Subject: Small pneumatic rotary actuator for our pick-and-place stations

Hello,

We build assembly machines for small electrical parts. At the end of a handling arm we need to turn a gripper, or flip a part, between two positions. Please design a double-acting pneumatic rotary actuator with adjustable end stops and a holder for two proximity switches. We'll take 5,000 a year.

It must swing 180°. A fitter sets each end anywhere from mid-stroke to 90°, then trims it by at least 4°. We need 0.15 N m at 6 bar, and three full to-and-fro cycles a second with a light tool of 0.05 kg cm². Heavier tools, up to 6.5 kg cm², run at 300°/s through our own flow controls. The shaft end carries 15 N across and 10 N along its axis. Stations run two shifts. Air is filtered, 3.5 to 8 bar, and the room is 0 to 60 °C.

The tool clamps on a Ø4 g7 shaft end, 10 mm long, with a flat 3.5 mm across, starting 3 mm ahead of the mounting face. The drive centres by a Ø14 f8 collar, 2 mm high. M3 screws hold it on a 25 mm square, from your side on one diagonal and from ours on the other. Some stations hold it crosswise instead, by two M3 screws 17 mm apart, 3 mm behind the face. Our fittings are M3, both on one side. The switches are round, 4 mm, magnetic, and close at 2.8 mT. Each should signal within the last 5° before its end.

With the shaft it must fit 80 × 35 × 35 mm and weigh no more than 100 g, since the arm carries it.

We're aiming at a works cost of 60 euros. You are a precision turning shop that buys in its moulded parts, so keep tooling under 120,000 euros in all, and assume assembly by hand with an arbor press.

Regards,
Purchasing, station engineering

**Design reasoning**

**What has to turn, and what has to stop it**

Three cycles a second means six strokes, so 180° may take 0.167 s, a mean of 1,080°/s. The light tool arrives at perhaps twice that, 37.7 rad/s, with ½ × 5×10⁻⁶ × 37.7² = 3.6 mJ. The heavy one brings ½ × 6.5×10⁻⁴ × 5.24² = 8.9 mJ. A short stroke can end before the exhaust side has built up pressure to brake it, so I design the stops for 10 mJ, on every stroke of two shifts.

The first choice is how air makes torque. A rack and pinion seals easily on round pistons. With an 8 mm pinion, though, the stroke is 12.6 mm, and the seals must stay clear of the pinion's opening at both ends of travel. That takes 8 + 2 × 12.6 = 33 mm across before any seal or end cap, and over 40 with them. The limit is 35. A 6 mm pinion would just go in, but a cut rack, a bore across the axis and two sealed caps are all machining time, which the cost aim argues against. Two vanes would double the torque but leave too little swing. So it is one vane in a ring chamber, on the output shaft, with a fixed divider at the top between the ports.

With a bore of 18, a hub of 8 and a width of 10, 6 bar gives 0.6 × 10 × (9² − 4²)/2 = 195 N mm. I allow 40 for lip friction, which leaves 155. A 17 mm bore would leave 129, so 18 it is. At 3.5 bar about 74 remain, enough to move.

**Keeping the friction down and the air in**

The pressure also pushes the rotor sideways. At mid-stroke it acts on 13 mm of hub and vane, so 0.6 × 10 × 13 = 78 N at 6 bar. Plain bushes at a friction of 0.15 on a radius of 2 mm or more would cost at least 23 N mm, and the torque would fall below target. I buy two shielded ball bearings: 5 × 11 × 5 in front, partly inside the centring collar to save length, and 4 × 9 × 4 behind the chamber.

A moving lip shouldn't cross a joint. The whole bore therefore lies in the rear housing, whose nose enters the front housing by 4.2 mm and seats on the chamber's front wall. An O-ring round the nose seals it. The outer faces stay 0.05 mm apart so that the nose touches first.

Both housings are aluminium 6061-T6. The front one holds about 5.6 cm³, which is 15 g in aluminium and 44 g in steel, and steel there would take the drive past 100 g. I machine them from bar. Castings would need two more tools and still have to be bored for bearings and chamber, and the tooling budget spread over five years is already 4.80 euros a drive.

Vane and divider have cores of PA6-GF30 with polyurethane moulded over them. Separate seals would be fitted by hand, which the cost aim argues against. The lips are squeezed 0.2 mm. The divider takes 0.8 × 10 × 5 = 40 N to and fro at 8 bar, on four pegs with tapered roots.

Each M3 port ends in a 0.3 mm restrictor. I estimate 0.13 s for 180°. The ports stand at ±20°, 10 mm apart, in shallow spot faces.

**Two stops that move 90° each**

Screws through the chamber wall against the vane would need sealing, and could only trim the stroke. I put the stops behind the chamber instead, on a steel plate. A lever on the shaft swings between two blocks. Each block slides on a 60° foot in a ring track, and is clamped through an arc slot by an M2.5 screw and a slot nut. An M1.6 screw in the block, 8 mm from the axis, trims the end by 5° inward and 1° outward.

A polyurethane buffer round the lever's head takes the blow. At an estimated 200 N/mm, 10 mJ makes √(2 × 200 × 10) = 63 N, or 0.5 N m. With 8 bar still pushing at 220/8 = 27.5 N, the peak is 27.5 + √(27.5² + 63²) = 96 N, or 0.77 N m. A clamp screw at 0.7 N m of tightening pulls about 1,580 N. Greasy, the block's own face holds 1,580 × 0.12 × 5.4 = 1.0 N m, and the nut's face adds as much.

The lever is metal injection moulded in 16MnCr5, as are the blocks, because milling these shapes would take the shop's time on every piece. It is pressed on a 3 mm square. There 0.5 N m makes 500/(0.208 × 27) = 89 MPa of shear, or 154 MPa equivalent. With the notch at the root I estimate 260, and 400 at the 0.77 peak. After a full stroke the throttled exhaust still holds the vane back when the lever lands, so that peak should stay the exception; short strokes at 8 bar come nearest to it. Stainless 420 tempered to 800 MPa would endure about 340, too little for those strokes, which the request includes. The shaft is therefore 17-4PH, bought aged to 1,070 MPa, which at the same share of its strength endures 340 × 1,070/800 = 455 MPa, but is dearer and slower to turn. Its thinnest round, the Ø3.7 undercut, sees 15 N × 10 mm / 4.97 mm³ = 30 MPa of bending, and 500/9.95 = 50 MPa of shear from the blow. The blow also bends the shaft behind the rear bearing: 62.5 N × 7 mm / 5.39 mm³ = 81 MPa in the Ø3.8 circlip groove, before its notch. At the peak, 125 of bending and 71 of shear make 176 equivalent, and a notch factor above 2.6 would pass 455. That factor is to be worked out before release, and the groove tested too.

The rear bearing carries the worst of it: 146 N from the peak blow, 59 from 8 bar and 11 from the tool. That is 216 N if they all line up, against a static rating of 225. Along the axis, a collar on the shaft bears on the front bearing, and a circlip with a shim on the rear one.

**Signals that follow the stops**

If the ends move, the switches must too. A stainless adapter carries a 3 mm magnet back into a plastic boss. Two mouldings turn on the axis: a ring with channel 1, held by two stamped clips, and a cap with channel 2, held by a set screw. Each is set on its own. The magnet should close a switch within about 39°, so a channel stands 36° beyond its end and signals 3° before it. The slots for the clips' screws let the ring turn 90°, as far as its stop. With 82° channel 1 would signal 3 + 8 = 11° early at the widest setting. The raised sector under the second clip runs 11° past that clip's screw, so the clip rests on it at every setting. The C-slots are cored from both ends, which keeps the groove between 4.2 and 4.37 mm. The drive has no wiring of its own.

**Putting it together by hand**

1. The front bearing is pressed on the shaft, then into the front housing. Everything behind the shaft's collar passes the bearing's bore.
2. The vane goes on its spline with the shaft's tip on the anvil, so that no press force crosses the balls. A flat lets it go on one way only.
3. The divider's pegs go into the front wall. The rear housing follows with its bearing already pressed in, clocked by a dowel, with four M2 screws, then shim and circlip. The drive is leak-tested here.
4. The stop plate comes on with its stops and has two screws of its own, so it stays put when the ring is off. Lever, adapter and magnet follow.
5. The stops are set, and then the stop ring, cap, sensor ring and clips close the drive.

To reset the swing, the fitter takes off the sensor holder and the stop ring. That is the price of a closed ring without windows.

**Check against the request**

- Swing of 180°, each end settable over 90°, trim of at least 4°: met, with 5° inward.
- 0.15 N m at 6 bar: 0.155 calculated. The margin hangs on the lip friction, so to be tested, as is starting at 3.5 bar.
- Three cycles a second: 0.13 s a stroke estimated, to be tested.
- 15 N across and 10 N along: not yet shown. The rear bearing's 216 N of 225 hangs on the buffer's estimated stiffness, which is to be measured, and lowered if need be. The 10 N adds nothing: 0.6 × 216 + 0.5 × 10 = 135 N, below the radial load.
- Tools of 0.05 and 6.5 kg cm²: within the 10 mJ that the stops are sized for. Endurance over two shifts: short strokes at 8 bar can bring up to 400 MPa in the shaft's square, against about 455 that it endures by calculation. The circlip groove stays open until its notch is worked out. Endurance is to be tested, the lips' wear included, above all with those strokes.
- Signal within 5° of the end: both channels are calculated at 3°, to be tested.
- Envelope: met, 68.5 × 30 × 30 mm within 80 × 35 × 35.
- Mass: met, 85 g of 100.
- Shaft end, collar, screw patterns and M3 ports: met, with Ø3.99 (g7: 3.984 to 3.996) and a 3.5 mm flat, Ø13.97 (f8: 13.957 to 13.984), holes 25 and 17 mm apart, and both ports on top.
- 0 to 60 °C: to be tested.
- 60 euros and the tooling limit: not costed, which must be done from quotes before release. Bar-turned housings save tools; moulded-on seals and moulded steel stops save labour but need them. I count twelve tools, so they must average under 10,000 euros.

One condition goes back to the customer. A first stroke with both chambers vented has no air to brake it, and I estimate a blow of up to 1.0 N m. That doubles the stress in the square, beyond what it endures for long, and can load the rear bearing past its rating, so the machine needs a soft-start valve.

design.py (build123d, millimetres) builds the pieces and their assembly, and ends with product, the parts list, where each made piece names the folder of its shop programs. Its other words: bodies: what moves as one, the first standing still; joins: how the copies of a body hold; joints: a tree, each at 0 in the pose drawn; flexible: thin and springy; stops: copies that meet at the end of a range; order: each copy with the way it comes from, and how far; show: about six seconds of the product at work; stands: false if it is held, hung or bolted down; mounted: what a wall, door or bench holds; yearly: how many are made in a year; spec: the ratings, loads, sizes and flows of such a product; drives: what moves each axis; tools: tool points with their payload. Part 1 of 2:

FILE: design.py
"""Pneumatic vane swivel drive, size 6, with adjustable stops and a holder for two proximity switches.

Each piece is built about the drive's axis: z runs rearward, x points up between the ports, and angles start there.
A station is a distance behind the flange face.
"""
import math

from build123d import *


# ---- General
EDGE = 0.2  # broken edges
SEAM = 0.1  # edges where the round sections meet
LEAD = 0.3  # lead-in chamfers
PLAY, MOULD_PLAY = 0.04, 0.15  # of a pilot in its seat, turned and moulded
DRAFT = 0.6  # degrees, on mouldings
POINT = 118  # degrees, of drills
M1_6, M1_6_PITCH = 1.6, 0.35
M2, M2_PITCH, M2_CLEAR = 2, 0.4, 2.2
M2_5, M2_5_PITCH, M2_5_CLEAR = 2.5, 0.45, 2.7
M3, M3_PITCH = 3, 0.5
SINK = 0.2  # countersink beyond a thread
RUN_OUT = 2  # pitches drilled beyond a blind thread

# ---- Front housing
FLANGE, FLANGE_T, CORNER_D = 30, 9.8, 40
COLLAR_D, COLLAR_H, COLLAR_ROOT = 13.97, 2, 0.3  # centring collar 14 f8
MOUNT_PITCH, MOUNT_HOLE = 25, 3.2  # plain on one diagonal, M3 on the other
CROSS_PITCH, CROSS_D, CROSS_Z = 17, 3.5, 3
NOSE_D, NOSE_LEAD = 21.2, 0.8  # recess for the rear housing's nose, and the length of its O-ring's lead-in
FRONT_PASS, FRONT_RELIEF_D, RELIEF_H = 5.4, 9.4, 0.3  # room for the shaft and the inner ring
HOUSING_THREAD = 4.2

# ---- Chamber: 0.6 MPa x 10 x (9^2 - 4^2) / 2 = 195 N mm at 6 bar, less 40 for the lips, leaves 155; 1.02 cm3 a stroke.
# Its whole bore lies in the rear housing, so that no lip crosses the joint.
BORE, HUB_D, CHAMBER_W, CHAMBER_Z = 18, 8, 10, 5.6
FLARE, FLARE_L = 0.4, 1  # the bore's mouth leads the lips in, and their front corners fill it
SWING, INNER_SWING = 90, 93.5  # degrees each way, to the stops and to the divider
ORING_D, ORING_CORD, ORING_DEEP, ORING_WIDE, ORING_Z = 19.5, 1, 0.8, 1.4, 7.9  # in a groove round the nose
PEG_D, PEG_H, PEG_R, PEG_ANGLE = 2, 1.4, 6.5, 40  # key the divider to both housings
PEG_HOLE, PEG_DEPTH = 2.2, 1.7
PEG_ROOT = 2.8  # each peg tapers from this to the wall, since the air bends it at every stroke

# ---- Rear housing
BODY_D, REAR_L = 29.4, 11.2
JOINT_GAP = 0.05  # outside, so that the nose seats on the front wall and leaves no slit beside the lips
SCREW_R, POCKET_W, POCKET_H = 12.5, 4.6, 2.7
HOUSING_ANGLES = (0, 90, 180, 270)
PORT_STATION, PORT_ANGLE, SPOT_D, SPOT_H = 15, 20, 6.2, 0.4  # M3 ports, 10 apart
PORT_THREAD = 3.5
RESTRICTOR_D = 0.3  # in each port's floor: 180 degrees take 0.13 s, and 0.05 kg cm2 arrives with 3 mJ, or 10 after a short stroke
REAR_PASS, REAR_WALL = 6, 0.8  # the hole clears the inner ring
RECESS_D, RECESS_H = 17, 1  # centres the stop plate
KIT_ANGLES = (45, 225)
KIT_THREAD = 4.4
DOWEL_D, DOWEL_L, DOWEL_R, DOWEL_ANGLE = 2.5, 8, 12.6, 205  # clocks plate and ring
DOWEL_SEAT, DOWEL_HOLE, DOWEL_DEPTH = 2.48, 2.55, 2.8  # tight in the plate, free in housing and ring
JOINT_DOWEL_ANGLE, DOWEL_PILOT, REAM_SHORT = 160, 2.35, 0.6  # a second one clocks the housings before the divider's pegs enter

# ---- Bearings: bore, outside, width
FRONT_BEARING = (5, 11, 5)  # 685ZZ, radial clearance MC5, since both rings sit tight
REAR_BEARING = (4, 9, 4)
INNER_LAND, SHIELD_STEPS = 0.32, (0.34, 0.6, 0.7, 0.82)  # shares of the way from bore to outside
SEAT_UNDER, SEAT_OVER, SLIDE_UNDER = 0.012, 0.005, 0.006  # seats N7, front journal k5, rear journal g5
SHIM_D, SHIM_T = 6, 0.2  # picked from 0.1 to 0.3 to take up the end play
CIRCLIP_T, CIRCLIP_GROOVE, CIRCLIP_SLOT = 0.4, 3.8, 0.5  # DIN 471 for a shaft of 4
CIRCLIP_LUG, CIRCLIP_BACK, CIRCLIP_EYE, CIRCLIP_EAR, CIRCLIP_GAP = 2.2, 0.9, 1, 1.7, 0.8

TIP = -13
SHAFT_END = 33.6  # its thread ends behind the lever
OUTPUT_D, OUTPUT_L = 3.99, 10  # spigot 4 g7
FLAT_ACROSS, FLAT_L = 3.5, 8.5  # points the way of the vane
UNDERCUT_D, UNDERCUT_W, UNDERCUT_RAMP, UNDERCUT_ROOT = 3.7, 1.1, 0.4, 0.4  # run-out for the grinding wheel
CENTRE_D, CENTRE_PILOT, CENTRE_DEPTH = 2.4, 1, 2.2  # 60 degree centre hole
SHOULDER_D, SHOULDER_T = 8, 0.8
ABUT_D = 6.4  # bears on the inner ring only
NECK_D, JOURNAL_END = 3.9, 3.5
SPLINE_D, SPLINE_FROM, SPLINE_TO = 4.9, 7.5, 13.5
SPLINE_TEETH, SPLINE_MODULE, SPLINE_SHIFT, SPLINE_PRESSURE = 12, 0.4, 0.25, 20
MASTER_FLAT = 2.1  # across two teeth, in line with the spigot's flat: the vane goes on one way only
SQUARE, SQUARE_ROOT, END_THREAD = 3, 0.2, 3.2
KEY_CORNER, KEY_ANGLE = 1.68, 315  # one corner of the square is cut back: lever and adapter go on one way only
SQUARE_TIGHT, SQUARE_FREE, SQUARE_PILOT, SQUARE_CORNER = 2.97, 3.03, 3.1, 2.02  # broached in lever and adapter

# ---- Vane and divider, greased for life; their polyurethane of 70 Shore A is squeezed 14 to 17%
CORE_W, BLADE_T, BLADE_R, BLADE_ROOT = 7.8, 2, 7.8, 0.6
HUB_MINOR, HUB_MAJOR, HUB_BACKLASH, HUB_PASS = 4.4, 4.86, 0.02, 4.2  # pressed on the spline's crests until it seats on their ends
SKIN, SKIN_GAP = 0.8, 0.3  # polyurethane over the cores, and its distance from the walls
SQUEEZE, LIP_W, RING_LIP_W, LIP_ROOT = 0.2, 0.7, 0.5, 1.2
PAD_R, PAD_W, PAD_H = 6.9, 1.4, 0.4  # end pads on both flanks, which end the stroke of a drive without its stop kit
WING_IN, WING_OUT, FRAME_W = 5, 8, 2.6

# A clamp screw at 0.7 N m pulls 1580 N: greasy, the stop's own face holds 0.12 x 1580 x 5.4 = 1.0 N m, and the nut's as much again.
PLATE_T = 3.3
PILOT_H, WEB_T, NUT_ROOM_D, PLATE_PASS = 0.8, 1.1, 15.2, 4.6
TRACK_IN, TRACK_OUT, RIDGE_H = 6.2, 19.6, 1  # the stops' track between two ridges, of which the outer centres the ring
PLATE_SCREW_R, PLATE_ANGLES, COUNTERBORE_D, COUNTERBORE_H = 11.5, (135, 315), 4.2, 2.1
LEVER_ANGLE, LEVER_T, LEVER_HUB, LEVER_NECK, LEVER_R, LEVER_FILLET = 135, 3, 6, 2.6, 10.4, 0.5
LEVER_ROOT = 2  # blends the neck into the hub, where the blows bend it both ways
BUFFER_T, BUFFER_SKIN, BUFFER_FROM, BUFFER_KEY_D, BUFFER_KEY_R = 1.2, 0.6, 6.8, 1.2, 8.6
STOP_W, STOP_H, STOP_R, STOP_PLAY, STOP_CORNER = 4.2, 4.8, 9.6, 0.05, 0.3
FOOT_T, FOOT_ANGLE = 1, 60  # fills the track, and keeps the stop square within 1 degree
NUT_W, NUT_T, NUT_PLAY = 4.6, 2, 0.1  # quenched and tempered, since it bridges the slot under the screw's pull
CLAMP_R, ADJUSTER_R, ADJUSTER_Z, ADJUSTER_GAP = 5.4, 8, 3.3, 0.2
STOP_LEAD = 45  # degrees from the lever to a stop that it touches
UNCLAMP = 180  # degrees by which a clamp screw is undone to move its stop
TRIM_OUT, TRIM_IN = 1, 5  # degrees by which an adjuster lengthens or shortens the stroke

# ---- Stop ring
RING_L, NOTCH_W, NOTCH_H = 11.7, 4.4, 2.1
RING_BORE, RING_WALL, RING_PASS = 21.6, 5.8, 16.7
CAP_SEAT_D, CAP_SEAT_H = 19.45, 3.9
SET_SCREW_ANGLE, SET_SCREW_DEPTH = 295, 2.2  # clamps the sensor cap, at 0.1 N m
CLIP_ANGLES = (135, 315)
CLIP_THREAD = 4.4

# ---- Adapter and magnet, which gives 4.7 mT in a channel that it faces: a switch of 2.8 mT is on within 39 degrees of it
ADAPTER_D, ADAPTER_L, SOCKET_H, SOCKET_DRILL = 5.8, 16.1, 4.7, 5.5
STEM_D, STEM_L, STEM_FLAT = 4.4, 5, 1.8
MAGNET_D, MAGNET_L, MAGNET_R, MAGNET_ANGLE, CARRIER_WALL = 3, 3, 4.6, 142, 0.9
WASHER_D, WASHER_T = 7, 0.8

# ---- Sensor holder. The clips clamp the ring with channel 1, and the set screw the cap with channel 2, each on its own.
HOLDER_L, RIM_D, RIM_T, SECTOR_T, SECTOR_END = 19.5, 29.6, 2.3, 1.9, 22  # the second clip rests on the sector at every setting
BOSS_D, BOSS_EDGE = 17.3, 0.4
BOSS_WALL, CAP_LIFT = 1.2, 0.1  # the cap's collar is captive under the ring, with so much play
GATE_FLAT = 0.6  # on the collar, opposite the channel: the gate's stub stays clear of the seat
CHANNEL_ANGLE, CHANNEL_W, CHANNEL_IN, CHANNEL_CORNER = 72, 7, 8.9, 0.4
GROOVE_R, GROOVE_D, GROOVE_MOUTH = 12.2, 4.2, 3.4  # C-slot for round 4 mm proximity switches: 4.2 +0.2, its lips overlap by 0.3 at least
CORE_DRAFT, CORE_FLAT = 0.5, 1.55  # of the two cores that form it
CAP_ANGLE, RING_GAP = 230, 7.6  # the second channel, and the gap by which the ring passes it
# A channel is set 36 degrees beyond its end of the stroke, so that its switch comes on 3 degrees before that end. Both channels
# follow their stops all the way, from mid-stroke to 90 degrees.
CHANNEL_NEAR, CHANNEL_FAR, SLOT_W = 36, 126, 2.3  # degrees from the magnet at mid-stroke
CAP_RANGE = [-68, 58]  # degrees, from one clip to the other
CLIP_T, CLIP_W, CLIP_OUT, CLIP_LEG = 0.4, 2.4, 15.6, 2.2
CLIP_PAD, CLIP_CORNER, CLIP_BEND = 4, 0.5, 0.4

# ---- Screws and nuts. Housing, plate and rotor screws go in with threadlocker; clamp screws have a nylon patch, so that they can be reset
HEAD_D = 3.8  # M2
SOCKET_HEADS = {M2: (HEAD_D, 2, 1.5, 1.1), M2_5: (4.5, 2.5, 2, 1.3)}  # ISO 4762: head's diameter and height, key and its depth
CHEESE_H, CHEESE_EDGE, DRIVE_DEPTH = 1.55, 0.4, 0.7  # ISO 14580
SLOTTED_H, DRIVE_SLOT, SLOT_TURN = 1.4, 0.5, 20  # ISO 1207
TORX_D, TORX_LOBE = 1.75, 0.5  # size 6
HOUSING_SCREW_L, KIT_SCREW_L = 12, 16
SCREWS = {"Plate screw": (M2, 5), "Clamp screw": (M2_5, 8), "Rotor screw": (M2, 20), "Ring screw": (M2, 6), "Cap screw": (M2, 8)}
SET_SCREW_L, SET_SCREW_KEY, SET_SCREW_KEY_DEPTH = 5, 1.5, 2  # ISO 4026 M3
HEXAGON_AF, ADJUSTER_L, ADJUSTER_HEAD, LOCK_NUT_T = 3.2, 8, 1.1, 1  # ISO 4017 and ISO 4035, M1.6

# ---- Worked out
AXIS_H = FLANGE / 2
PLATE_Z = FLANGE_T + REAR_L
RING_Z = PLATE_Z + PLATE_T
HOLDER_Z = RING_Z + RING_L
LEVER_Z = RING_Z + ADJUSTER_Z - LEVER_T / 2
SQUARE_L = SHAFT_END - LEVER_Z
ADAPTER_Z = LEVER_Z + LEVER_T
CARRIER_Z = ADAPTER_Z + ADAPTER_L
CARRIER_T = STEM_L - MOULD_PLAY  # the rotor screw clamps through steel alone
VANE_Z = CHAMBER_Z + CHAMBER_W / 2
NOSE_L = FLANGE_T - CHAMBER_Z
REAR_CHAMBER = CHAMBER_W - NOSE_L
REAR_SEAT = REAR_CHAMBER + REAR_WALL
REAR_JOURNAL = FLANGE_T + REAR_SEAT
SHIM_Z = REAR_JOURNAL + REAR_BEARING[2]
GROOVE_END = SHIM_Z + SHIM_T + CIRCLIP_T
SPLINE_ROOT = SPLINE_MODULE * (SPLINE_TEETH - 2.5 + 2 * SPLINE_SHIFT)
PORT_DEPTH = PORT_THREAD + RUN_OUT * M3_PITCH
STOP_OPEN = STOP_LEAD + SWING
STOP_TOUCH = STOP_W / 2 + ADJUSTER_GAP + ADJUSTER_HEAD
CAP_D, CAP_L = CAP_SEAT_D - MOULD_PLAY, CAP_SEAT_H + HOLDER_L
CAP_CHANNEL_Z = CAP_SEAT_H + RIM_T + SECTOR_T + EDGE
RING_RANGE = [MAGNET_ANGLE - lead - CHANNEL_ANGLE for lead in (CHANNEL_FAR, CHANNEL_NEAR)]
SLOPE = math.tan(math.radians(DRAFT))
FRONT_TAPPED = [(side * MOUNT_PITCH / 2, side * MOUNT_PITCH / 2) for side in (1, -1)]
FRONT_PLAIN = [(x, -y) for x, y in FRONT_TAPPED]


def polar(radius, angle):
    return radius * math.cos(math.radians(angle)), radius * math.sin(math.radians(angle))


def around(radius, angles, z=0):
    """Places on a circle about the axis, each with its x pointing outward."""
    return [Rot(Z=angle) * Pos(radius, 0, z) for angle in angles]


def section(*corners):
    """Half section for a revolve, from (diameter, z) corners."""
    with BuildSketch(Plane.XZ) as half:
        Polygon(*[(d / 2, z) for d, z in corners], align=None)
    return half.sketch


def rims(builder, *places):
    """The circular edges about the axis at (diameter, z)."""
    circles = [e for e in builder.edges().filter_by(GeomType.CIRCLE) if math.hypot(e.arc_center.X, e.arc_center.Y) < 1e-4]
    return [e for e in circles if any(abs(2 * e.radius - d) < 1e-4 and abs(e.arc_center.Z - z) < 1e-4 for d, z in places)]


def tip_of(d):
    """Length of a drill's point."""
    return d / 2 / math.tan(math.radians(POINT / 2))


def drilled(d, depth):
    """A blind hole with the drill's point, from z = 0 downward."""
    with BuildPart() as hole:
        revolve(section((0, 0), (d, 0), (d, -depth), (0, -depth - tip_of(d))), Axis.Z)
    return hole.part


def sunk(d, depth, sink=SINK):
    """A blind, countersunk hole from z = 0 downward."""
    with BuildPart() as hole:
        revolve(section((0, 0), (d + 2 * sink, 0), (d, -sink), (d, -depth), (0, -depth - tip_of(d))), Axis.Z)
    return hole.part


def tapped(d, pitch, depth, flat=False):
    """A blind, countersunk thread from z = 0 downward; its core hole ends in a drill's point, or flat."""
    core, floor = d - pitch, -depth - RUN_OUT * pitch
    with BuildPart() as hole:
        revolve(section((0, 0), (d + 2 * SINK, 0), (d, -SINK), (d, -depth), (core, -depth), (core, floor),
                        (0, floor if flat else floor - tip_of(core))), Axis.Z)
    return hole.part


def keyed_square(across):
    """Corners of a broached hole for the shaft's square, with one corner left full."""
    corners = []
    for angle in range(45, 360, 90):
        reach = KEY_CORNER + PLAY if angle == KEY_ANGLE else SQUARE_CORNER
        half = across / math.sqrt(2) - reach
        corners += [tuple(Vector(reach, side * half).rotate(Axis.Z, angle))[:2] for side in (-1, 1)]
    return corners


def arc_slot(radius, width, start, end, z=0):
    with BuildSketch(Plane.XY.offset(z)) as slot:
        SlotArc(Edge.make_circle(radius, start_angle=start, end_angle=end), width)
    return slot.sketch


def spline_outline(minor, major, backlash=0):
    """Involute spline between two diameters, with a gap on +x."""
    pressure = math.radians(SPLINE_PRESSURE)
    base = SPLINE_MODULE * SPLINE_TEETH * math.cos(pressure)

    def half_tooth(d):
        roll = math.acos(min(1, base / d))
        at_pitch = (math.pi / 2 + 2 * SPLINE_SHIFT * math.tan(pressure)) / SPLINE_TEETH
        return math.degrees(at_pitch + math.tan(pressure) - pressure - math.tan(roll) + roll + backlash / d)

    step = 360 / SPLINE_TEETH
    flank = (minor, (minor + major) / 2, major)
    with BuildSketch() as outline:
        with BuildLine():
            for tooth in ((k + 0.5) * step for k in range(SPLINE_TEETH)):
                rise, fall = ([polar(d / 2, tooth + side * half_tooth(d)) for d in flank] for side in (-1, 1))
                ThreePointArc(*rise)
                ThreePointArc(rise[-1], polar(major / 2, tooth), fall[-1])
                ThreePointArc(*reversed(fall))
                ThreePointArc(fall[0], polar(minor / 2, tooth + step / 2), polar(minor / 2, tooth + step - half_tooth(minor)))
        make_face()
    return outline.sketch


def make_front_housing():
    seat_d, seat_end = FRONT_BEARING[1] - SEAT_UNDER, FRONT_BEARING[2] - COLLAR_H
    with BuildPart() as housing:
        with BuildSketch():
            Rectangle(FLANGE, FLANGE)
            Circle(CORNER_D / 2, mode=Mode.INTERSECT)
        extrude(amount=FLANGE_T)
        chamfer(housing.edges().group_by(Axis.Z)[0], EDGE)
        Cylinder(COLLAR_D / 2, COLLAR_H, align=(Align.CENTER, Align.CENTER, Align.MAX))
        # Bearing seat, and the recess for the nose, whose floor is the chamber's front wall
        revolve(section((0, -COLLAR_H), (seat_d, -COLLAR_H), (seat_d, seat_end), (FRONT_RELIEF_D, seat_end),
                        (FRONT_RELIEF_D, seat_end + RELIEF_H), (FRONT_PASS, seat_end + RELIEF_H), (FRONT_PASS, CHAMBER_Z),
                        (NOSE_D, CHAMBER_Z), (NOSE_D, FLANGE_T - NOSE_LEAD), (NOSE_D + 2 * LEAD, FLANGE_T), (0, FLANGE_T)),
                Axis.Z, mode=Mode.SUBTRACT)
        fillet(rims(housing, (COLLAR_D, 0)), COLLAR_ROOT)
        chamfer(rims(housing, (COLLAR_D, -COLLAR_H), (seat_d, -COLLAR_H)), LEAD)
        with Locations(*[Pos(x, y) * Rot(X=180) for x, y in FRONT_TAPPED]):
            CounterSinkHole(M3 / 2, M3 / 2 + SINK, counter_sink_angle=90)
        with Locations(*FRONT_PLAIN):
            Hole(MOUNT_HOLE / 2)
        for way in (0, 90):
            with Locations(*[Rot(Z=way) * Pos(side * CROSS_PITCH / 2, 0, CROSS_Z) * Rot(X=90) for side in (1, -1)]):
                Hole(CROSS_D / 2)
        with Locations(*around(SCREW_R, HOUSING_ANGLES, FLANGE_T)):
            add(tapped(M2, M2_PITCH, HOUSING_THREAD), mode=Mode.SUBTRACT)
        with Locations(*around(PEG_R, (PEG_ANGLE, -PEG_ANGLE), CHAMBER_Z)):
            add(sunk(PEG_HOLE, PEG_DEPTH, LEAD), mode=Mode.SUBTRACT)
        with Locations(*around(DOWEL_R, [JOINT_DOWEL_ANGLE], FLANGE_T)):
            add(sunk(DOWEL_HOLE, DOWEL_L / 2 + LEAD), mode=Mode.SUBTRACT)
    return housing.part


def screw_pockets(angles, width, z):
    """Pockets for screw heads, open to the outside."""
    with BuildSketch(Plane.XY.offset(z)) as pockets:
        with Locations(*around(SCREW_R + width / 2, angles)):
            SlotCenterToCenter(width, width)
    return pockets.sketch


def make_rear_housing():
    seat_d, floor, pilot_d = REAR_BEARING[1] - SEAT_UNDER, REAR_L - RECESS_H, NOSE_D - PLAY
    with BuildPart() as housing:
        revolve(section((BORE + 2 * FLARE, -NOSE_L), (pilot_d, -NOSE_L), (pilot_d, JOINT_GAP), (BODY_D, JOINT_GAP), (BODY_D, REAR_L),
                        (RECESS_D, REAR_L), (RECESS_D, floor), (seat_d, floor), (seat_d, REAR_SEAT), (REAR_PASS, REAR_SEAT),
                        (REAR_PASS, REAR_CHAMBER), (BORE, REAR_CHAMBER), (BORE, FLARE_L - NOSE_L)), Axis.Z)
        with BuildSketch(Plane.XZ):
            with Locations((NOSE_D / 2, ORING_Z - FLANGE_T)):
                Rectangle(2 * ORING_DEEP, ORING_WIDE)
        revolve(axis=Axis.Z, mode=Mode.SUBTRACT)
        chamfer(rims(housing, (BODY_D, JOINT_GAP), (BODY_D, REAR_L)), SEAM)
        chamfer(rims(housing, (pilot_d, -NOSE_L), (RECESS_D, REAR_L), (seat_d, floor)), LEAD)
        extrude(screw_pockets(HOUSING_ANGLES, POCKET_W, REAR_L), -POCKET_H, mode=Mode.SUBTRACT)
        with Locations(*around(SCREW_R, HOUSING_ANGLES)):
            Hole(M2_CLEAR / 2)
        with Locations(*around(SCREW_R, KIT_ANGLES, REAR_L), *around(PLATE_SCREW_R, PLATE_ANGLES, REAR_L)):
            add(tapped(M2, M2_PITCH, KIT_THREAD), mode=Mode.SUBTRACT)
        with Locations(*around(DOWEL_R, [DOWEL_ANGLE], REAR_L)):
            add(drilled(DOWEL_HOLE, DOWEL_DEPTH), mode=Mode.SUBTRACT)
        with Locations(*[place * Rot(X=180) for place in around(DOWEL_R, [JOINT_DOWEL_ANGLE], JOINT_GAP)]):
            Cylinder(DOWEL_SEAT / 2, DOWEL_L / 2, align=(Align.CENTER, Align.CENTER, Align.MAX), mode=Mode.SUBTRACT)
            add(drilled(DOWEL_PILOT, DOWEL_L / 2 + REAM_SHORT), mode=Mode.SUBTRACT)
        with Locations(*[place * Rot(X=180) for place in around(PEG_R, (PEG_ANGLE, -PEG_ANGLE), REAR_CHAMBER)]):
            add(sunk(PEG_HOLE, PEG_DEPTH, LEAD), mode=Mode.SUBTRACT)
        # Ports: spot face, M3 thread, and a restrictor into the chamber on each side of the divider
        spot_r = BODY_D / 2 - SPOT_H
        with Locations(*[place * Rot(Y=90) for place in around(spot_r, (PORT_ANGLE, -PORT_ANGLE), PORT_STATION - FLANGE_T)]):
            Cylinder(SPOT_D / 2, 2 * SPOT_H, align=(Align.CENTER, Align.CENTER, Align.MIN), mode=Mode.SUBTRACT)
            add(tapped(M3, M3_PITCH, PORT_THREAD, flat=True), mode=Mode.SUBTRACT)
            add(drilled(RESTRICTOR_D, spot_r - BORE / 2 + LEAD), mode=Mode.SUBTRACT)
    return housing.part


def end_flat(distance):
    """What the cutter takes for one face of the square, on +x, with a radius at its root."""
    with BuildPart() as cut:
        with BuildSketch(Plane.XZ):
            with Locations((distance, LEVER_Z)):
                RectangleRounded(NECK_D, SQUARE_L + NECK_D, SQUARE_ROOT, align=Align.MIN)
        extrude(amount=NECK_D, both=True)
    return cut.part


def make_shaft():
    front_d, rear_d = FRONT_BEARING[0] + SEAT_OVER, REAR_BEARING[0] - SLIDE_UNDER
    shoulder, groove = TIP + OUTPUT_L, GROOVE_END - CIRCLIP_SLOT
    cone = (CENTRE_D - CENTRE_PILOT) / 2 / math.tan(math.radians(30))
    with BuildPart() as shaft:
        revolve(section((0, TIP), (OUTPUT_D, TIP), (OUTPUT_D, shoulder - UNDERCUT_W), (UNDERCUT_D, shoulder - UNDERCUT_W + UNDERCUT_RAMP),
                        (UNDERCUT_D, shoulder), (SHOULDER_D, shoulder), (SHOULDER_D, shoulder + SHOULDER_T),
                        (ABUT_D, shoulder + SHOULDER_T), (ABUT_D, -COLLAR_H), (front_d, -COLLAR_H), (front_d, JOURNAL_END),
                        (NECK_D, JOURNAL_END), (NECK_D, REAR_JOURNAL), (rear_d, REAR_JOURNAL), (rear_d, groove),
                        (CIRCLIP_GROOVE, groove), (CIRCLIP_GROOVE, GROOVE_END), (rear_d, GROOVE_END), (rear_d, LEVER_Z),
                        (NECK_D, LEVER_Z + EDGE), (NECK_D, SHAFT_END), (0, SHAFT_END)), Axis.Z)
        fillet(rims(shaft, (UNDERCUT_D, shoulder)), UNDERCUT_ROOT)
        chamfer(rims(shaft, (OUTPUT_D, TIP), (front_d, JOURNAL_END), (NECK_D, SHAFT_END)), LEAD)
        with BuildSketch(Plane.XY.offset(SPLINE_FROM)):
            add(spline_outline(SPLINE_ROOT, SPLINE_D))
        extrude(amount=SPLINE_TO - SPLINE_FROM)
        revolve(section((SPLINE_D - 2 * LEAD, SPLINE_TO), (SPLINE_D + 2 * LEAD, SPLINE_TO - 2 * LEAD), (SPLINE_D + 2 * LEAD, SPLINE_TO)),
                Axis.Z, mode=Mode.SUBTRACT)
        with BuildSketch(Plane.XY.offset(TIP)):
            with Locations((OUTPUT_D / 2 - FLAT_ACROSS, 0)):
                Rectangle(OUTPUT_D, OUTPUT_D, align=(Align.MAX, Align.CENTER))
        extrude(amount=FLAT_L, mode=Mode.SUBTRACT)
        with BuildSketch(Plane.XY.offset(SPLINE_FROM)):
            with Locations((-MASTER_FLAT, 0)):
                Rectangle(SPLINE_D, SPLINE_D, align=(Align.MAX, Align.CENTER))
        extrude(amount=SPLINE_TO - SPLINE_FROM, mode=Mode.SUBTRACT)
        with PolarLocations(0, 4):
            add(end_flat(SQUARE / 2), mode=Mode.SUBTRACT)
        add(end_flat(KEY_CORNER), rotation=(0, 0, KEY_ANGLE), mode=Mode.SUBTRACT)
        revolve(section((0, TIP), (CENTRE_D, TIP), (CENTRE_PILOT, TIP + cone), (CENTRE_PILOT, TIP + CENTRE_DEPTH),
                        (0, TIP + CENTRE_DEPTH + tip_of(CENTRE_PILOT))), Axis.Z, mode=Mode.SUBTRACT)
        with Locations((0, 0, SHAFT_END)):
            add(tapped(M2, M2_PITCH, END_THREAD), mode=Mode.SUBTRACT)
    return shaft.part


def hub_bore():
    """The spline with its master flat on +x: a lead-in in front, and behind a seat for the chamfered ends of the shaft's teeth."""
    front, seat = -CORE_W / 2, SPLINE_TO - VANE_Z
    with BuildPart() as bore:
        with BuildSketch(Plane.XY.offset(front)):
            add(spline_outline(HUB_MINOR, HUB_MAJOR, HUB_BACKLASH))
            with Locations((MASTER_FLAT + PLAY, 0)):
                Rectangle(HUB_D, HUB_D, align=(Align.MIN, Align.CENTER), mode=Mode.SUBTRACT)
        extrude(amount=seat - front)
        revolve(section((SPLINE_D - 2 * LEAD, seat), (SPLINE_D + 2 * LEAD, seat - 2 * LEAD), (SPLINE_D + 2 * LEAD, seat)),
                Axis.Z, mode=Mode.SUBTRACT)
        revolve(section((0, front), (SPLINE_D + LEAD, front), (HUB_PASS, front + (SPLINE_D + LEAD - HUB_PASS) / 2),
                        (HUB_PASS, -front), (0, -front)), Axis.Z)
    return bore.part


def make_vane_core():
    """The divider's lip runs on the hub, which is therefore straight, and moulded in one polished bore without a parting line."""
    with BuildPart() as core:
        with BuildSketch(Plane.XY.offset(-CORE_W / 2)) as outline:
            Circle(HUB_D / 2)
            Rectangle(BLADE_R, BLADE_T, align=(Align.MIN, Align.CENTER))
            fillet([v for v in outline.vertices() if 0 < v.X < HUB_D / 2], BLADE_ROOT)
        extrude(amount=CORE_W)
        add(hub_bore(), mode=Mode.SUBTRACT)
    return core.part


def jacket_corners():
    """One flank of the vane's jacket, outward: its end pad runs out in a slope of 45 degrees."""
    flank, end, pad_end = BLADE_T / 2 + SKIN, BLADE_R + SKIN, PAD_R + PAD_W / 2
    return [(HUB_D / 2 - LIP_ROOT / 2 - EDGE, flank), (PAD_R - PAD_W / 2 - PAD_H, flank), (PAD_R - PAD_W / 2, flank + PAD_H),
            (pad_end, flank + PAD_H), (end, flank + PAD_H - end + pad_end)]


def lip(inner):
    """A lip on +x, from the radius inner to the bore. Its front corner fills the bore's flared mouth; the others are
    chamfered to lead it in, and still fill the chamber's."""
    outer, end = BORE / 2 + SQUEEZE, CHAMBER_W / 2 + SQUEEZE
    with BuildPart() as strip:
        with BuildSketch():
            Rectangle(BORE, LIP_W, align=(Align.MIN, Align.CENTER))
        extrude(amount=CHAMBER_W, taper=DRAFT)
        mirror(about=Plane.XY)
        with BuildSketch(Plane.XZ) as edge:
            Polygon((inner, -end), (outer + FLARE, -end), (outer + FLARE, SQUEEZE - end), (outer, SQUEEZE + FLARE_L - end),
                    (outer, end), (inner, end), align=None)
            chamfer(edge.vertices().group_by(Axis.X)[0] + edge.vertices().sort_by_distance((outer, end))[:1], LEAD)
        extrude(amount=LIP_W, both=True, mode=Mode.INTERSECT)
    return strip.part


def make_vane_seal():
    half = CHAMBER_W / 2
    with BuildPart() as seal:
        with BuildSketch():
            Polygon(*[(x, -y) for x, y in jacket_corners()], *reversed(jacket_corners()), align=None)
        extrude(amount=half - SKIN_GAP, taper=DRAFT)
        # Ring lip that shuts the way to the shaft
        revolve(section((HUB_D - 2 * LIP_ROOT, CORE_W / 2), (HUB_D, CORE_W / 2), (HUB_D, half + SQUEEZE),
                        (HUB_D - 2 * RING_LIP_W, half + SQUEEZE), (HUB_D - 2 * LIP_ROOT, half - SKIN_GAP)), Axis.Z)
        mirror(about=Plane.XY)
        add(lip(HUB_D / 2 - LIP_W))
        add(make_vane_core(), mode=Mode.SUBTRACT)
    return seal.part


def make_divider_core():
    pad, gap = BLADE_T / 2 + SKIN + PAD_H, (CHAMBER_W - CORE_W) / 2
    with BuildPart() as core:
        # Two wings, which end where the vane's pads meet them
        with BuildSketch():
            Circle(WING_OUT)
            Circle(WING_IN, mode=Mode.SUBTRACT)
            for side in (1, -1):
                with Locations(Rot(Z=side * (90 - INNER_SWING)) * Pos(pad - BORE / 2, side * BORE / 2)):
                    Rectangle(BORE, 2 * BORE, mode=Mode.SUBTRACT)
        extrude(amount=CORE_W / 2, taper=DRAFT)
        with BuildSketch(Plane.XY.offset(CORE_W / 2)):
            with Locations(*around(PEG_R, (PEG_ANGLE, -PEG_ANGLE))):
                Circle(PEG_D / 2)
        extrude(amount=gap + PEG_H)
        chamfer(core.edges().group_by(Axis.Z)[-1], LEAD)
        with Locations(*around(PEG_R, (PEG_ANGLE, -PEG_ANGLE), CORE_W / 2)):
            Cone(PEG_ROOT / 2, PEG_D / 2, gap, align=(Align.CENTER, Align.CENTER, Align.MIN))
        mirror(about=Plane.XY)
    return core.part


def make_divider_seal():
    """A frame round the core, whose lip bears on the hub, both end walls and the bore."""
    with BuildPart() as seal:
        with BuildSketch():
            with Locations((HUB_D / 2 + SKIN_GAP, 0)):
                Rectangle((BORE - HUB_D) / 2 - 2 * SKIN_GAP, FRAME_W, align=(Align.MIN, Align.CENTER))
        extrude(amount=CHAMBER_W / 2 - SKIN_GAP, taper=DRAFT)
        mirror(about=Plane.XY)
        add(lip(HUB_D / 2 - SQUEEZE))
        add(make_divider_core(), mode=Mode.SUBTRACT)
    return seal.part


def make_stop_plate():
    pilot_d, ridge_d, web, top = RECESS_D - PLAY, RING_BORE - PLAY, PLATE_T - WEB_T, PLATE_T + RIDGE_H
    with BuildPart() as plate:
        revolve(section((NUT_ROOM_D, -PILOT_H), (pilot_d, -PILOT_H), (pilot_d, 0), (BODY_D, 0), (BODY_D, PLATE_T),
                        (ridge_d, PLATE_T), (ridge_d, top), (TRACK_OUT, top), (TRACK_OUT, PLATE_T), (TRACK_IN, PLATE_T),
                        (TRACK_IN, top), (PLATE_PASS, top), (PLATE_PASS, web), (NUT_ROOM_D, web)), Axis.Z)
        chamfer(rims(plate, (BODY_D, 0), (BODY_D, PLATE_T)), SEAM)
        chamfer(rims(plate, (pilot_d, -PILOT_H), (ridge_d, top)), LEAD)
        for start in (LEVER_ANGLE + STOP_LEAD, LEVER_ANGLE - STOP_OPEN):
            extrude(arc_slot(CLAMP_R, M2_5_CLEAR, start, start + SWING), PLATE_T, both=True, mode=Mode.SUBTRACT)
        with Locations(*around(PLATE_SCREW_R, PLATE_ANGLES, top)):
            CounterBoreHole(M2_CLEAR / 2, COUNTERBORE_D / 2, RIDGE_H + COUNTERBORE_H)
        with Locations(*around(SCREW_R, KIT_ANGLES)):
            Hole(M2_CLEAR / 2)
        with Locations(*around(DOWEL_R, [DOWEL_ANGLE])):
            Hole(DOWEL_SEAT / 2)
    return plate.part


def lever_head(distance, radius):
    """A wedge on +x, whose flanks stand square to the adjusters, that far from the middle of each stop."""
    apex = distance / math.sin(math.radians(STOP_LEAD))
    run, rise = polar(radius, STOP_LEAD)
    with BuildSketch() as head:
        Polygon((apex, 0), (apex + run, -rise), (apex + run, rise), align=None)
        Circle(radius, mode=Mode.INTERSECT)
        fillet(head.vertices().group_by(Axis.Y)[0] + head.vertices().group_by(Axis.Y)[-1], EDGE)
    return head.sketch


def lever_blank():
    """The lever as moulded, with the broach's pilot, a lead-in that clears the square's root, and a hole that keys the buffer."""
    with BuildPart() as lever:
        with BuildSketch() as outline:
            add(lever_head(STOP_TOUCH + BUFFER_T, LEVER_R))
            Rectangle(BUFFER_KEY_R, LEVER_NECK, align=(Align.MIN, Align.CENTER))
            Circle(LEVER_HUB / 2)
            fillet([v for v in outline.vertices() if abs(abs(v.Y) - LEVER_NECK / 2) < 1e-4 and v.X > LEVER_HUB / 2], LEVER_FILLET)
            fillet([v for v in outline.vertices() if abs(abs(v.Y) - LEVER_NECK / 2) < 1e-4 and v.X < LEVER_HUB / 2], LEVER_ROOT)
        extrude(amount=LEVER_T)
        draft(lever.faces().filter_by(Axis.Z, reverse=True), Plane.XY, DRAFT)
        Hole(SQUARE_PILOT / 2)
        with BuildSketch():
            Polygon(*keyed_square(SQUARE_TIGHT), align=None, rotation=-LEVER_ANGLE)
            offset(amount=SQUARE_ROOT, kind=Kind.INTERSECTION)
        extrude(amount=SQUARE_ROOT, taper=45, mode=Mode.SUBTRACT)
        with Locations((BUFFER_KEY_R, 0)):
            Hole(BUFFER_KEY_D / 2)
    return lever.part


def make_stop_lever():
    with BuildPart() as lever:
        add(lever_blank())
        with BuildSketch():
            Polygon(*keyed_square(SQUARE_TIGHT), align=None, rotation=-LEVER_ANGLE)
        extrude(amount=LEVER_T, mode=Mode.SUBTRACT)
    return lever.part


def make_buffer():
    """A sleeve moulded round the lever's head and through its hole: a pad on each flank meets an adjuster's head."""
    middle = Plane.XY.offset(LEVER_T / 2)
    with BuildPart() as buffer:
        with BuildSketch(middle):
            add(lever_head(STOP_TOUCH, LEVER_R - EDGE / 2))
            Rectangle(2 * BUFFER_FROM, 2 * LEVER_R, mode=Mode.SUBTRACT)
        extrude(amount=LEVER_T / 2 + BUFFER_SKIN)
        draft(buffer.faces().filter_by(Axis.Z, reverse=True), middle, DRAFT)
        mirror(about=middle)
        add(make_stop_lever(), mode=Mode.SUBTRACT)
    return buffer.part


def stop_blank():
    """The stop as moulded: a block, round about the clamp screw, on a foot that fills the plate's track."""
    with BuildPart() as stop:
        with BuildSketch() as foot:
            Polygon((0, 0), polar(TRACK_OUT, -FOOT_ANGLE / 2), polar(TRACK_OUT, FOOT_ANGLE / 2), align=None)
            Circle(TRACK_OUT / 2 - STOP_PLAY, mode=Mode.INTERSECT)
            Circle(TRACK_IN / 2 + STOP_PLAY, mode=Mode.SUBTRACT)
            fillet([v for v in foot.vertices() if abs(v.Y) > EDGE], STOP_CORNER)
        extrude(amount=FOOT_T)
        with BuildSketch(Plane.XY.offset(FOOT_T)) as block:
            with Locations((CLAMP_R + STOP_R / 2, 0)):
                SlotCenterToCenter(STOP_R, STOP_W)
            Circle(STOP_R, mode=Mode.INTERSECT)
            fillet([v for v in block.vertices() if v.X > ADJUSTER_R and abs(v.Y) > EDGE], STOP_CORNER)
        extrude(amount=STOP_H - FOOT_T, taper=DRAFT)
        with Locations((CLAMP_R, 0)):
            Hole(M2_5_CLEAR / 2)
    return stop.part


def make_stop():
    with BuildPart() as stop:
        add(stop_blank())
        with Locations(Pos(ADJUSTER_R, 0, ADJUSTER_Z) * Rot(X=90)):
            Hole(M1_6 / 2)
    return stop.part


def nut_outline():
    """The outer end runs along the wall of the plate's recess, which keeps the nut from turning."""
    with BuildSketch() as outline:
        with Locations((CLAMP_R - NUT_W / 2, 0)):
            Rectangle(NUT_ROOM_D, NUT_W, align=(Align.MIN, Align.CENTER))
        Circle(NUT_ROOM_D / 2 - NUT_PLAY, mode=Mode.INTERSECT)
        fillet([v for v in outline.vertices() if abs(v.Y) > M2 / 2], STOP_CORNER)
    return outline.sketch


def make_slot_nut():
    with BuildPart() as nut:
        extrude(nut_outline(), NUT_T)
        with Locations((CLAMP_R, 0)):
            Hole(M2_5 / 2)
    return nut.part


def make_stop_ring():
    wall, seat = RING_L - RING_WALL, RING_L - CAP_SEAT_H
    with BuildPart() as ring:
        revolve(section((RING_BORE, 0), (BODY_D, 0), (BODY_D, RING_L), (CAP_SEAT_D, RING_L), (CAP_SEAT_D, seat), (RING_PASS, seat),
                        (RING_PASS, wall), (RING_BORE, wall)), Axis.Z)
        chamfer(rims(ring, (BODY_D, 0), (BODY_D, RING_L)), SEAM)
        chamfer(rims(ring, (RING_BORE, 0)), EDGE)
        chamfer(rims(ring, (CAP_SEAT_D, RING_L)), LEAD)
        extrude(screw_pockets(KIT_ANGLES, NOTCH_W, RING_L), -NOTCH_H, mode=Mode.SUBTRACT)
        with Locations(*around(SCREW_R, KIT_ANGLES)):
            Hole(M2_CLEAR / 2)
        with Locations(*around(SCREW_R, CLIP_ANGLES, RING_L)):
            add(tapped(M2, M2_PITCH, CLIP_THREAD), mode=Mode.SUBTRACT)
        with Locations(*[place * Rot(X=180) for place in around(DOWEL_R, [DOWEL_ANGLE])]):
            add(drilled(DOWEL_HOLE, DOWEL_DEPTH), mode=Mode.SUBTRACT)
        with Locations(*[place * Rot(Y=90) for place in around(BODY_D / 2, [SET_SCREW_ANGLE], RING_L - SET_SCREW_DEPTH)]):
            Hole(M3 / 2, (BODY_D - RING_PASS) / 2)
    return ring.part


def make_adapter():
    end = ADAPTER_L + STEM_L
    with BuildPart() as adapter:
        revolve(section((M2_CLEAR, 0), (ADAPTER_D, 0), (ADAPTER_D, ADAPTER_L), (STEM_D, ADAPTER_L), (STEM_D, end), (M2_CLEAR, end)), Axis.Z)
        chamfer(rims(adapter, (ADAPTER_D, 0), (STEM_D, end)), LEAD)
        with Locations(Rot(X=180)):
            add(drilled(SQUARE_PILOT, SOCKET_DRILL), mode=Mode.SUBTRACT)
        with BuildSketch():
            Polygon(*keyed_square(SQUARE_FREE), align=None)
        extrude(amount=SOCKET_H, mode=Mode.SUBTRACT)
        with BuildSketch(Plane.XY.offset(ADAPTER_L)):
            with Locations(*around(STEM_FLAT, [MAGNET_ANGLE])):
                Rectangle(STEM_D, STEM_D, align=(Align.MIN, Align.CENTER))
        extrude(amount=STEM_L, mode=Mode.SUBTRACT)
    return adapter.part


def make_magnet_carrier():
    with BuildPart() as carrier:
        with BuildSketch() as outline:
            Circle(STEM_D / 2 + CARRIER_WALL + EDGE)
            with Locations((MAGNET_R / 2, 0)):
                SlotCenterToCenter(MAGNET_R, MAGNET_D + 2 * CARRIER_WALL)
            fillet([v for v in outline.vertices() if 0 < v.X < MAGNET_R - EDGE], CARRIER_WALL)
        extrude(amount=CARRIER_T)
        draft(carrier.faces().filter_by(Axis.Z, reverse=True), Plane.XY, DRAFT)
        with BuildSketch():
            Circle((STEM_D + MOULD_PLAY) / 2)
            with Locations((STEM_FLAT + MOULD_PLAY / 2, 0)):
                Rectangle(STEM_D, STEM_D, align=(Align.MIN, Align.CENTER), mode=Mode.SUBTRACT)
        extrude(amount=CARRIER_T, mode=Mode.SUBTRACT)
        with Locations((MAGNET_R, 0, CARRIER_T)):
            Hole((MAGNET_D + MOULD_PLAY) / 2, MAGNET_L)
    return carrier.part


def channel_body(inner, z, length):
    """A switch channel on +x before its slot, from the radius inner outward."""
    with BuildPart() as body:
        with BuildSketch(Plane.XY.offset(z)) as outline:
            with Locations((inner, 0)):
                Rectangle(RIM_D, CHANNEL_W, align=(Align.MIN, Align.CENTER))
            Circle(BODY_D / 2, mode=Mode.INTERSECT)
            fillet([v for v in outline.vertices() if abs(v.Y) > GROOVE_D / 2], CHANNEL_CORNER)
        extrude(amount=length, taper=DRAFT)
    return body.part


def slot_core(start, end):
    """The core that forms a C-slot's groove from its middle to the end."""
    with BuildPart() as core:
        with BuildSketch(Plane.XY.offset((start + end) / 2)):
            with Locations((GROOVE_R, 0)):
                Circle(GROOVE_D / 2)
            with Locations((GROOVE_R + CORE_FLAT, 0)):
                Rectangle(GROOVE_D, GROOVE_D, align=(Align.MIN, Align.CENTER), mode=Mode.SUBTRACT)
        extrude(amount=abs(end - start) / 2, dir=(0, 0, end - start), taper=-CORE_DRAFT)
    return core.part


def c_slot(start, mouth, end):
    """Cored from both ends, so that the draft leaves the groove within its size. Its mouth is widest at the open end."""
    with BuildPart() as slot:
        with BuildSketch(Plane.XY.offset(end)):
            with Locations((GROOVE_R, 0)):
                Rectangle(GROOVE_D, GROOVE_MOUTH, align=(Align.MIN, Align.CENTER))
        extrude(amount=end - mouth, dir=(0, 0, -1), taper=CORE_DRAFT)
        add([slot_core(start, end), slot_core(end, start)])
    return slot.part


def make_sensor_ring():
    """Its channel stands on +x. One clip bears on the rim, the other on the raised sector."""
    top, bore, gap = RIM_T + SECTOR_T, BOSS_D + MOULD_PLAY, CAP_ANGLE - CHANNEL_ANGLE
    end = SECTOR_END - CHANNEL_ANGLE
    with BuildPart() as ring:
        revolve(section((bore, 0), (RIM_D, 0), (RIM_D - 2 * top * SLOPE, top), (bore + 2 * top * SLOPE, top)), Axis.Z)
        with BuildSketch(Plane.XY.offset(RIM_T)):
            Polygon((0, 0), *[polar(2 * RIM_D, end + k * (gap - end) / 4) for k in range(5)], align=None)
        extrude(amount=SECTOR_T, mode=Mode.SUBTRACT)
        with BuildSketch():
            with Locations(*around(SCREW_R, [gap])):
                Rectangle(BOSS_D, RING_GAP)
        extrude(amount=top, taper=-DRAFT, mode=Mode.SUBTRACT)
        add(channel_body(CHANNEL_IN, RIM_T, HOLDER_L - RIM_T))
        add(c_slot(0, RIM_T, HOLDER_L), mode=Mode.SUBTRACT)
        for screw in (angle - CHANNEL_ANGLE for angle in CLIP_ANGLES):
            extrude(arc_slot(SCREW_R, SLOT_W, screw - RING_RANGE[1], screw - RING_RANGE[0]), top, taper=-DRAFT, mode=Mode.SUBTRACT)
    return ring.part


def cap_room():
    """The hollow in which the magnet turns."""
    mouth, ceiling = BOSS_D - 2 * BOSS_WALL, CAP_L - BOSS_WALL
    with BuildPart() as room:
        revolve(section((0, 0), (mouth, 0), (mouth - 2 * ceiling * SLOPE, ceiling), (0, ceiling)), Axis.Z)
        fillet(room.edges().group_by(Axis.Z)[-1], BOSS_EDGE)
    return room.part


def make_sensor_cap():
    """Its collar turns in the stop ring, and is closed all round to bear the set screw at every setting.
    Its channel stands on +x, and passes over the sensor ring's sector."""
    collar = CAP_SEAT_H - CAP_LIFT
    top_d = BOSS_D - 2 * (CAP_L - collar) * SLOPE
    with BuildPart() as cap:
        revolve(section((0, 0), (CAP_D, 0), (CAP_D - 2 * collar * SLOPE, collar), (BOSS_D, collar), (top_d, CAP_L), (0, CAP_L)), Axis.Z)
        fillet(rims(cap, (top_d, CAP_L)), BOSS_EDGE)
        with BuildSketch():
            with Locations((GATE_FLAT - CAP_D / 2, 0)):
                Rectangle(CAP_D, CAP_D, align=(Align.MAX, Align.CENTER))
        extrude(amount=collar, taper=-DRAFT, mode=Mode.SUBTRACT)
        add(channel_body(BOSS_D / 2 - 2 * BOSS_WALL, CAP_CHANNEL_Z, CAP_L - CAP_CHANNEL_Z))
        add(c_slot(CAP_CHANNEL_Z, CAP_CHANNEL_Z + BOSS_WALL, CAP_L), mode=Mode.SUBTRACT)
        add(cap_room(), mode=Mode.SUBTRACT)
    return cap.part


def make_clip():
    """A washer with a leg over the rim's edge, which keeps it from turning with its screw."""
    out = CLIP_OUT - SCREW_R
    with BuildPart() as clip:
        with BuildSketch(Plane.XZ) as side:
            Polygon((0, 0), (out - CLIP_T, 0), (out - CLIP_T, CLIP_T - CLIP_LEG), (out, CLIP_T - CLIP_LEG), (out, CLIP_T), (0, CLIP_T), align=None)
            fillet(side.vertices().sort_by_distance((out - CLIP_T, 0))[0], CLIP_BEND)
            fillet(side.vertices().sort_by_distance((out, CLIP_T))[0], CLIP_BEND + CLIP_T)
        extrude(amount=CLIP_W / 2, both=True)
        with BuildSketch() as pad:
            Rectangle(CLIP_PAD, CLIP_PAD)
            chamfer(pad.vertices(), CLIP_CORNER)
        extrude(amount=CLIP_T)
        Hole(M2_CLEAR / 2)
    return clip.part


# ---- Bought parts


def make_inner_ring(bore, outside, width):
    land = bore + INNER_LAND * (outside - bore)
    with BuildPart() as ring:
        revolve(section((bore, 0), (land, 0), (land, width), (bore, width)), Axis.Z)
    return ring.part


def make_outer_ring(bore, outside, width):
    """With its balls and both shields."""
    land, shield, bead, face = (bore + share * (outside - bore) for share in SHIELD_STEPS)
    end = [(land, LEAD), (shield, LEAD), (shield, EDGE / 2), (bead, EDGE / 2), (bead, LEAD), (face, LEAD), (face, 0), (outside, 0)]
    with BuildPart() as ring:
        revolve(section(*end, *[(d, width - z) for d, z in reversed(end)]), Axis.Z)
        chamfer(rims(ring, (outside, 0), (outside, width)), EDGE / 2)
    return ring.part


def make_washer(bore, outside, thickness):
    with BuildPart() as washer:
        revolve(section((bore, 0), (outside, 0), (outside, thickness), (bore, thickness)), Axis.Z)
    return washer.part


def make_pin(d, length):
    with BuildPart() as pin:
        Cylinder(d / 2, length, align=(Align.CENTER, Align.CENTER, Align.MIN))
        chamfer(pin.edges().filter_by(GeomType.CIRCLE), EDGE)
    return pin.part


def make_oring():
    with BuildPart() as ring:
        Torus((ORING_D + ORING_CORD) / 2, ORING_CORD / 2)
    return ring.part


def make_circlip():
    inner, across = CIRCLIP_GROOVE / 2, (CIRCLIP_GAP + CIRCLIP_EAR) / 2
    eye = math.sqrt((inner + CIRCLIP_LUG - CIRCLIP_EYE) ** 2 - across**2)
    with BuildPart() as ring:
        with BuildSketch():
            with Locations((0, 0.2 * CIRCLIP_BACK)):
                Circle(inner + 0.8 * CIRCLIP_BACK)
            Rectangle(CIRCLIP_GAP + 2 * CIRCLIP_EAR, inner + CIRCLIP_LUG, align=(Align.CENTER, Align.MAX))
            Circle(inner + CIRCLIP_LUG, mode=Mode.INTERSECT)
            Circle(inner, mode=Mode.SUBTRACT)
            Rectangle(CIRCLIP_GAP, inner + 2 * CIRCLIP_LUG, align=(Align.CENTER, Align.MAX), mode=Mode.SUBTRACT)
            with Locations((-across, -eye), (across, -eye)):
                Circle(CIRCLIP_EYE / 2, mode=Mode.SUBTRACT)
        extrude(amount=CIRCLIP_T)
    return ring.part


def make_cap_screw(d, length):
    head_d, head_h, key, key_depth = SOCKET_HEADS[d]
    with BuildPart() as screw:
        revolve(section((0, -length), (d, -length), (d, 0), (head_d, 0), (head_d, head_h), (0, head_h)), Axis.Z)
        chamfer(rims(screw, (d, -length), (head_d, head_h)), EDGE)
        with BuildSketch(Plane.XY.offset(head_h)):
            RegularPolygon(key / 2, 6, major_radius=False)
        extrude(amount=-key_depth, mode=Mode.SUBTRACT)
    return screw.part


def cheese_head(length, height):
    with BuildPart() as screw:
        revolve(section((0, -length), (M2, -length), (M2, 0), (HEAD_D, 0), (HEAD_D, height), (0, height)), Axis.Z)
        chamfer(rims(screw, (M2, -length)), EDGE)
        fillet(rims(screw, (HEAD_D, height)), CHEESE_EDGE)
    return screw.part

def make_housing_screw():
    with BuildPart() as screw:
        add(cheese_head(HOUSING_SCREW_L, CHEESE_H))
        with BuildSketch(Plane.XY.offset(CHEESE_H)):
            Circle(TORX_D / 2)
            with PolarLocations(TORX_D / 2, 6):
                Circle(TORX_LOBE / 2, mode=Mode.SUBTRACT)
        extrude(amount=-DRIVE_DEPTH, mode=Mode.SUBTRACT)
    return screw.part


def make_kit_screw():
    with BuildPart() as screw:
        add(cheese_head(KIT_SCREW_L, SLOTTED_H))
        with BuildSketch(Plane.XY.offset(SLOTTED_H)):
            Rectangle(2 * HEAD_D, DRIVE_SLOT, rotation=SLOT_TURN)
        extrude(amount=-DRIVE_DEPTH, mode=Mode.SUBTRACT)
    return screw.part


def make_set_screw():
    with BuildPart() as screw:
        Cylinder(M3 / 2, SET_SCREW_L, align=(Align.CENTER, Align.CENTER, Align.MAX))
        chamfer(rims(screw, (M3, -SET_SCREW_L)), LEAD)
        with BuildSketch():
            RegularPolygon(SET_SCREW_KEY / 2, 6, major_radius=False)
        extrude(amount=-SET_SCREW_KEY_DEPTH, mode=Mode.SUBTRACT)
    return screw.part


def hexagon(height, bore):
    with BuildPart() as body:
        with BuildSketch():
            RegularPolygon(HEXAGON_AF / 2, 6, major_radius=False)
        extrude(amount=height)
        revolve(section((bore, 0), (HEXAGON_AF, 0), (HEXAGON_AF + 3 * EDGE, EDGE), (HEXAGON_AF + 3 * EDGE, height - EDGE),
                        (HEXAGON_AF, height), (bore, height)), Axis.Z, mode=Mode.INTERSECT)
    return body.part


def make_adjuster():
    """Its head is the anvil that the buffer meets."""
    with BuildPart() as screw:
        add(hexagon(ADJUSTER_HEAD, 0))
        Cylinder(M1_6 / 2, ADJUSTER_L, align=(Align.CENTER, Align.CENTER, Align.MAX))
        chamfer(rims(screw, (M1_6, -ADJUSTER_L)), EDGE)
    return screw.part


def make_lock_nut():
    return hexagon(LOCK_NUT_T, M1_6)


def at(station, angle=0, radius=0):
    """A place in the drive, whose axis runs along +x."""
    return Location(Plane((station, 0, AXIS_H), x_dir=(0, 0, 1), z_dir=(1, 0, 0))) * Rot(Z=angle) * Pos(radius, 0)


def point(station, angle=0, radius=0):
    return [round(v, 3) for v in at(station, angle, radius).position]


def tangent(angle):
    """The way in which angles grow."""
    up, out = polar(1, angle + 90)
    return [0, round(-out, 4), round(up, 4)]


def outward(angle):
    return tangent(angle - 90)


STOP_ANGLES = {side: LEVER_ANGLE + side * STOP_OPEN for side in (1, -1)}
SET_SCREW_TIP = CAP_D / 2 - (CAP_SEAT_H - SET_SCREW_DEPTH) * SLOPE
CLIP_SEATS = (HOLDER_Z + RIM_T, HOLDER_Z + RIM_T + SECTOR_T)

if __name__ == "__main__":
    screw = {name: make_cap_screw(*size) for name, size in SCREWS.items()}
    housing_screw, kit_screw, dowel = make_housing_screw(), make_kit_screw(), make_pin(DOWEL_D, DOWEL_L)
    stop, adjuster, lock_nut, slot_nut, clip = make_stop(), make_adjuster(), make_lock_nut(), make_slot_nut(), make_clip()
    # On each stop's adjuster axis, z pointing away from the lever
    trims = [at(RING_Z + ADJUSTER_Z, angle, ADJUSTER_R) * Rot(X=-90 * side) * Rot(Z=90) for side, angle in STOP_ANGLES.items()]
    assembly = Compound(children=[
        at(0) * make_front_housing(),  # Front housing-1
        at(FLANGE_T) * make_rear_housing(),  # Rear housing-1
        at(ORING_Z) * make_oring(),  # Joint seal-1
        *[at(PLATE_Z - POCKET_H, angle, SCREW_R) * housing_screw for angle in HOUSING_ANGLES],  # Housing screw
        at(-COLLAR_H) * make_outer_ring(*FRONT_BEARING),  # Front bearing outer-1
        at(-COLLAR_H) * make_inner_ring(*FRONT_BEARING),  # Front bearing inner-1
        at(REAR_JOURNAL) * make_outer_ring(*REAR_BEARING),  # Rear bearing outer-1
        at(REAR_JOURNAL) * make_inner_ring(*REAR_BEARING),  # Rear bearing inner-1
        at(0) * make_shaft(),  # Shaft-1
        at(SHIM_Z) * make_washer(REAR_BEARING[0], SHIM_D, SHIM_T),  # Shim-1
        at(SHIM_Z + SHIM_T) * make_circlip(),  # Circlip-1
        at(VANE_Z, 180) * make_vane_core(),  # Vane core-1
        at(VANE_Z, 180) * make_vane_seal(),  # Vane seal-1
        at(VANE_Z) * make_divider_core(),  # Divider core-1
        at(VANE_Z) * make_divider_seal(),  # Divider seal-1
        at(PLATE_Z) * make_stop_plate(),  # Stop plate-1
        at(PLATE_Z + (PLATE_T - DOWEL_L) / 2, DOWEL_ANGLE, DOWEL_R) * dowel,  # Dowel-1
        at(FLANGE_T + JOINT_GAP - DOWEL_L / 2, JOINT_DOWEL_ANGLE, DOWEL_R) * dowel,  # Dowel-2
        *[at(RING_Z - COUNTERBORE_H, angle, PLATE_SCREW_R) * screw["Plate screw"] for angle in PLATE_ANGLES],  # Plate screw
        *[at(RING_Z, angle) * stop for angle in STOP_ANGLES.values()],  # Stop
        *[at(RING_Z + STOP_H, angle, CLAMP_R) * screw["Clamp screw"] for angle in STOP_ANGLES.values()],  # Clamp screw
        *[at(RING_Z - WEB_T - NUT_T, angle) * slot_nut for angle in STOP_ANGLES.values()],  # Slot nut
        *[trim * Pos(Z=ADJUSTER_HEAD - STOP_TOUCH) * Rot(Y=180) * adjuster for trim in trims],  # Adjuster
        *[trim * Pos(Z=STOP_W / 2) * lock_nut for trim in trims],  # Lock nut
        at(LEVER_Z, LEVER_ANGLE) * make_stop_lever(),  # Stop lever-1
        at(LEVER_Z, LEVER_ANGLE) * make_buffer(),  # Buffer-1
        at(ADAPTER_Z) * make_adapter(),  # Adapter-1
        at(CARRIER_Z, MAGNET_ANGLE) * make_magnet_carrier(),  # Magnet carrier-1
        at(CARRIER_Z + CARRIER_T - MAGNET_L, MAGNET_ANGLE, MAGNET_R) * make_pin(MAGNET_D, MAGNET_L),  # Magnet-1
        at(CARRIER_Z + STEM_L) * make_washer(M2_CLEAR, WASHER_D, WASHER_T),  # Washer-1
        at(CARRIER_Z + STEM_L + WASHER_T) * screw["Rotor screw"],  # Rotor screw-1
        at(RING_Z) * make_stop_ring(),  # Stop ring-1
        *[at(HOLDER_Z - NOTCH_H, angle, SCREW_R) * kit_screw for angle in KIT_ANGLES],  # Kit screw
        at(HOLDER_Z, CHANNEL_ANGLE) * make_sensor_ring(),  # Sensor ring-1
        at(HOLDER_Z - CAP_SEAT_H, CAP_ANGLE) * make_sensor_cap(),  # Sensor cap-1
        at(HOLDER_Z - SET_SCREW_DEPTH, SET_SCREW_ANGLE, SET_SCREW_TIP + SET_SCREW_L) * Rot(Y=90) * make_set_screw(),  # Set screw-1
        *[at(seat, angle, SCREW_R) * clip for seat, angle in zip(CLIP_SEATS, CLIP_ANGLES)],  # Clip
        at(CLIP_SEATS[0] + CLIP_T, CLIP_ANGLES[0], SCREW_R) * screw["Ring screw"],  # Ring screw-1
        at(CLIP_SEATS[1] + CLIP_T, CLIP_ANGLES[1], SCREW_R) * screw["Cap screw"],  # Cap screw-1
    ])

FRONT, REAR = [-1, 0, 0], [1, 0, 0]
CENTRE = point(0)


def made(folder, material, finish):
    return {"folder": folder, "material": material, "finish": finish}


def cheese(name, length, grams):
    return {"bought": f"{name} M2 x {length}", "material": "steel", "finish": "zinc steel", "grams": grams,
            "threads": [{"male": True, "d": M2, "pitch": M2_PITCH, "from": [0, 0, 0], "to": [0, 0, -length]}]}


def copies(name, count):
    return [f"{name}-{k + 1}" for k in range(count)]


def put(names, way, travel):
    return {"put": [names] if isinstance(names, str) else names, "from": way, "travel": travel}
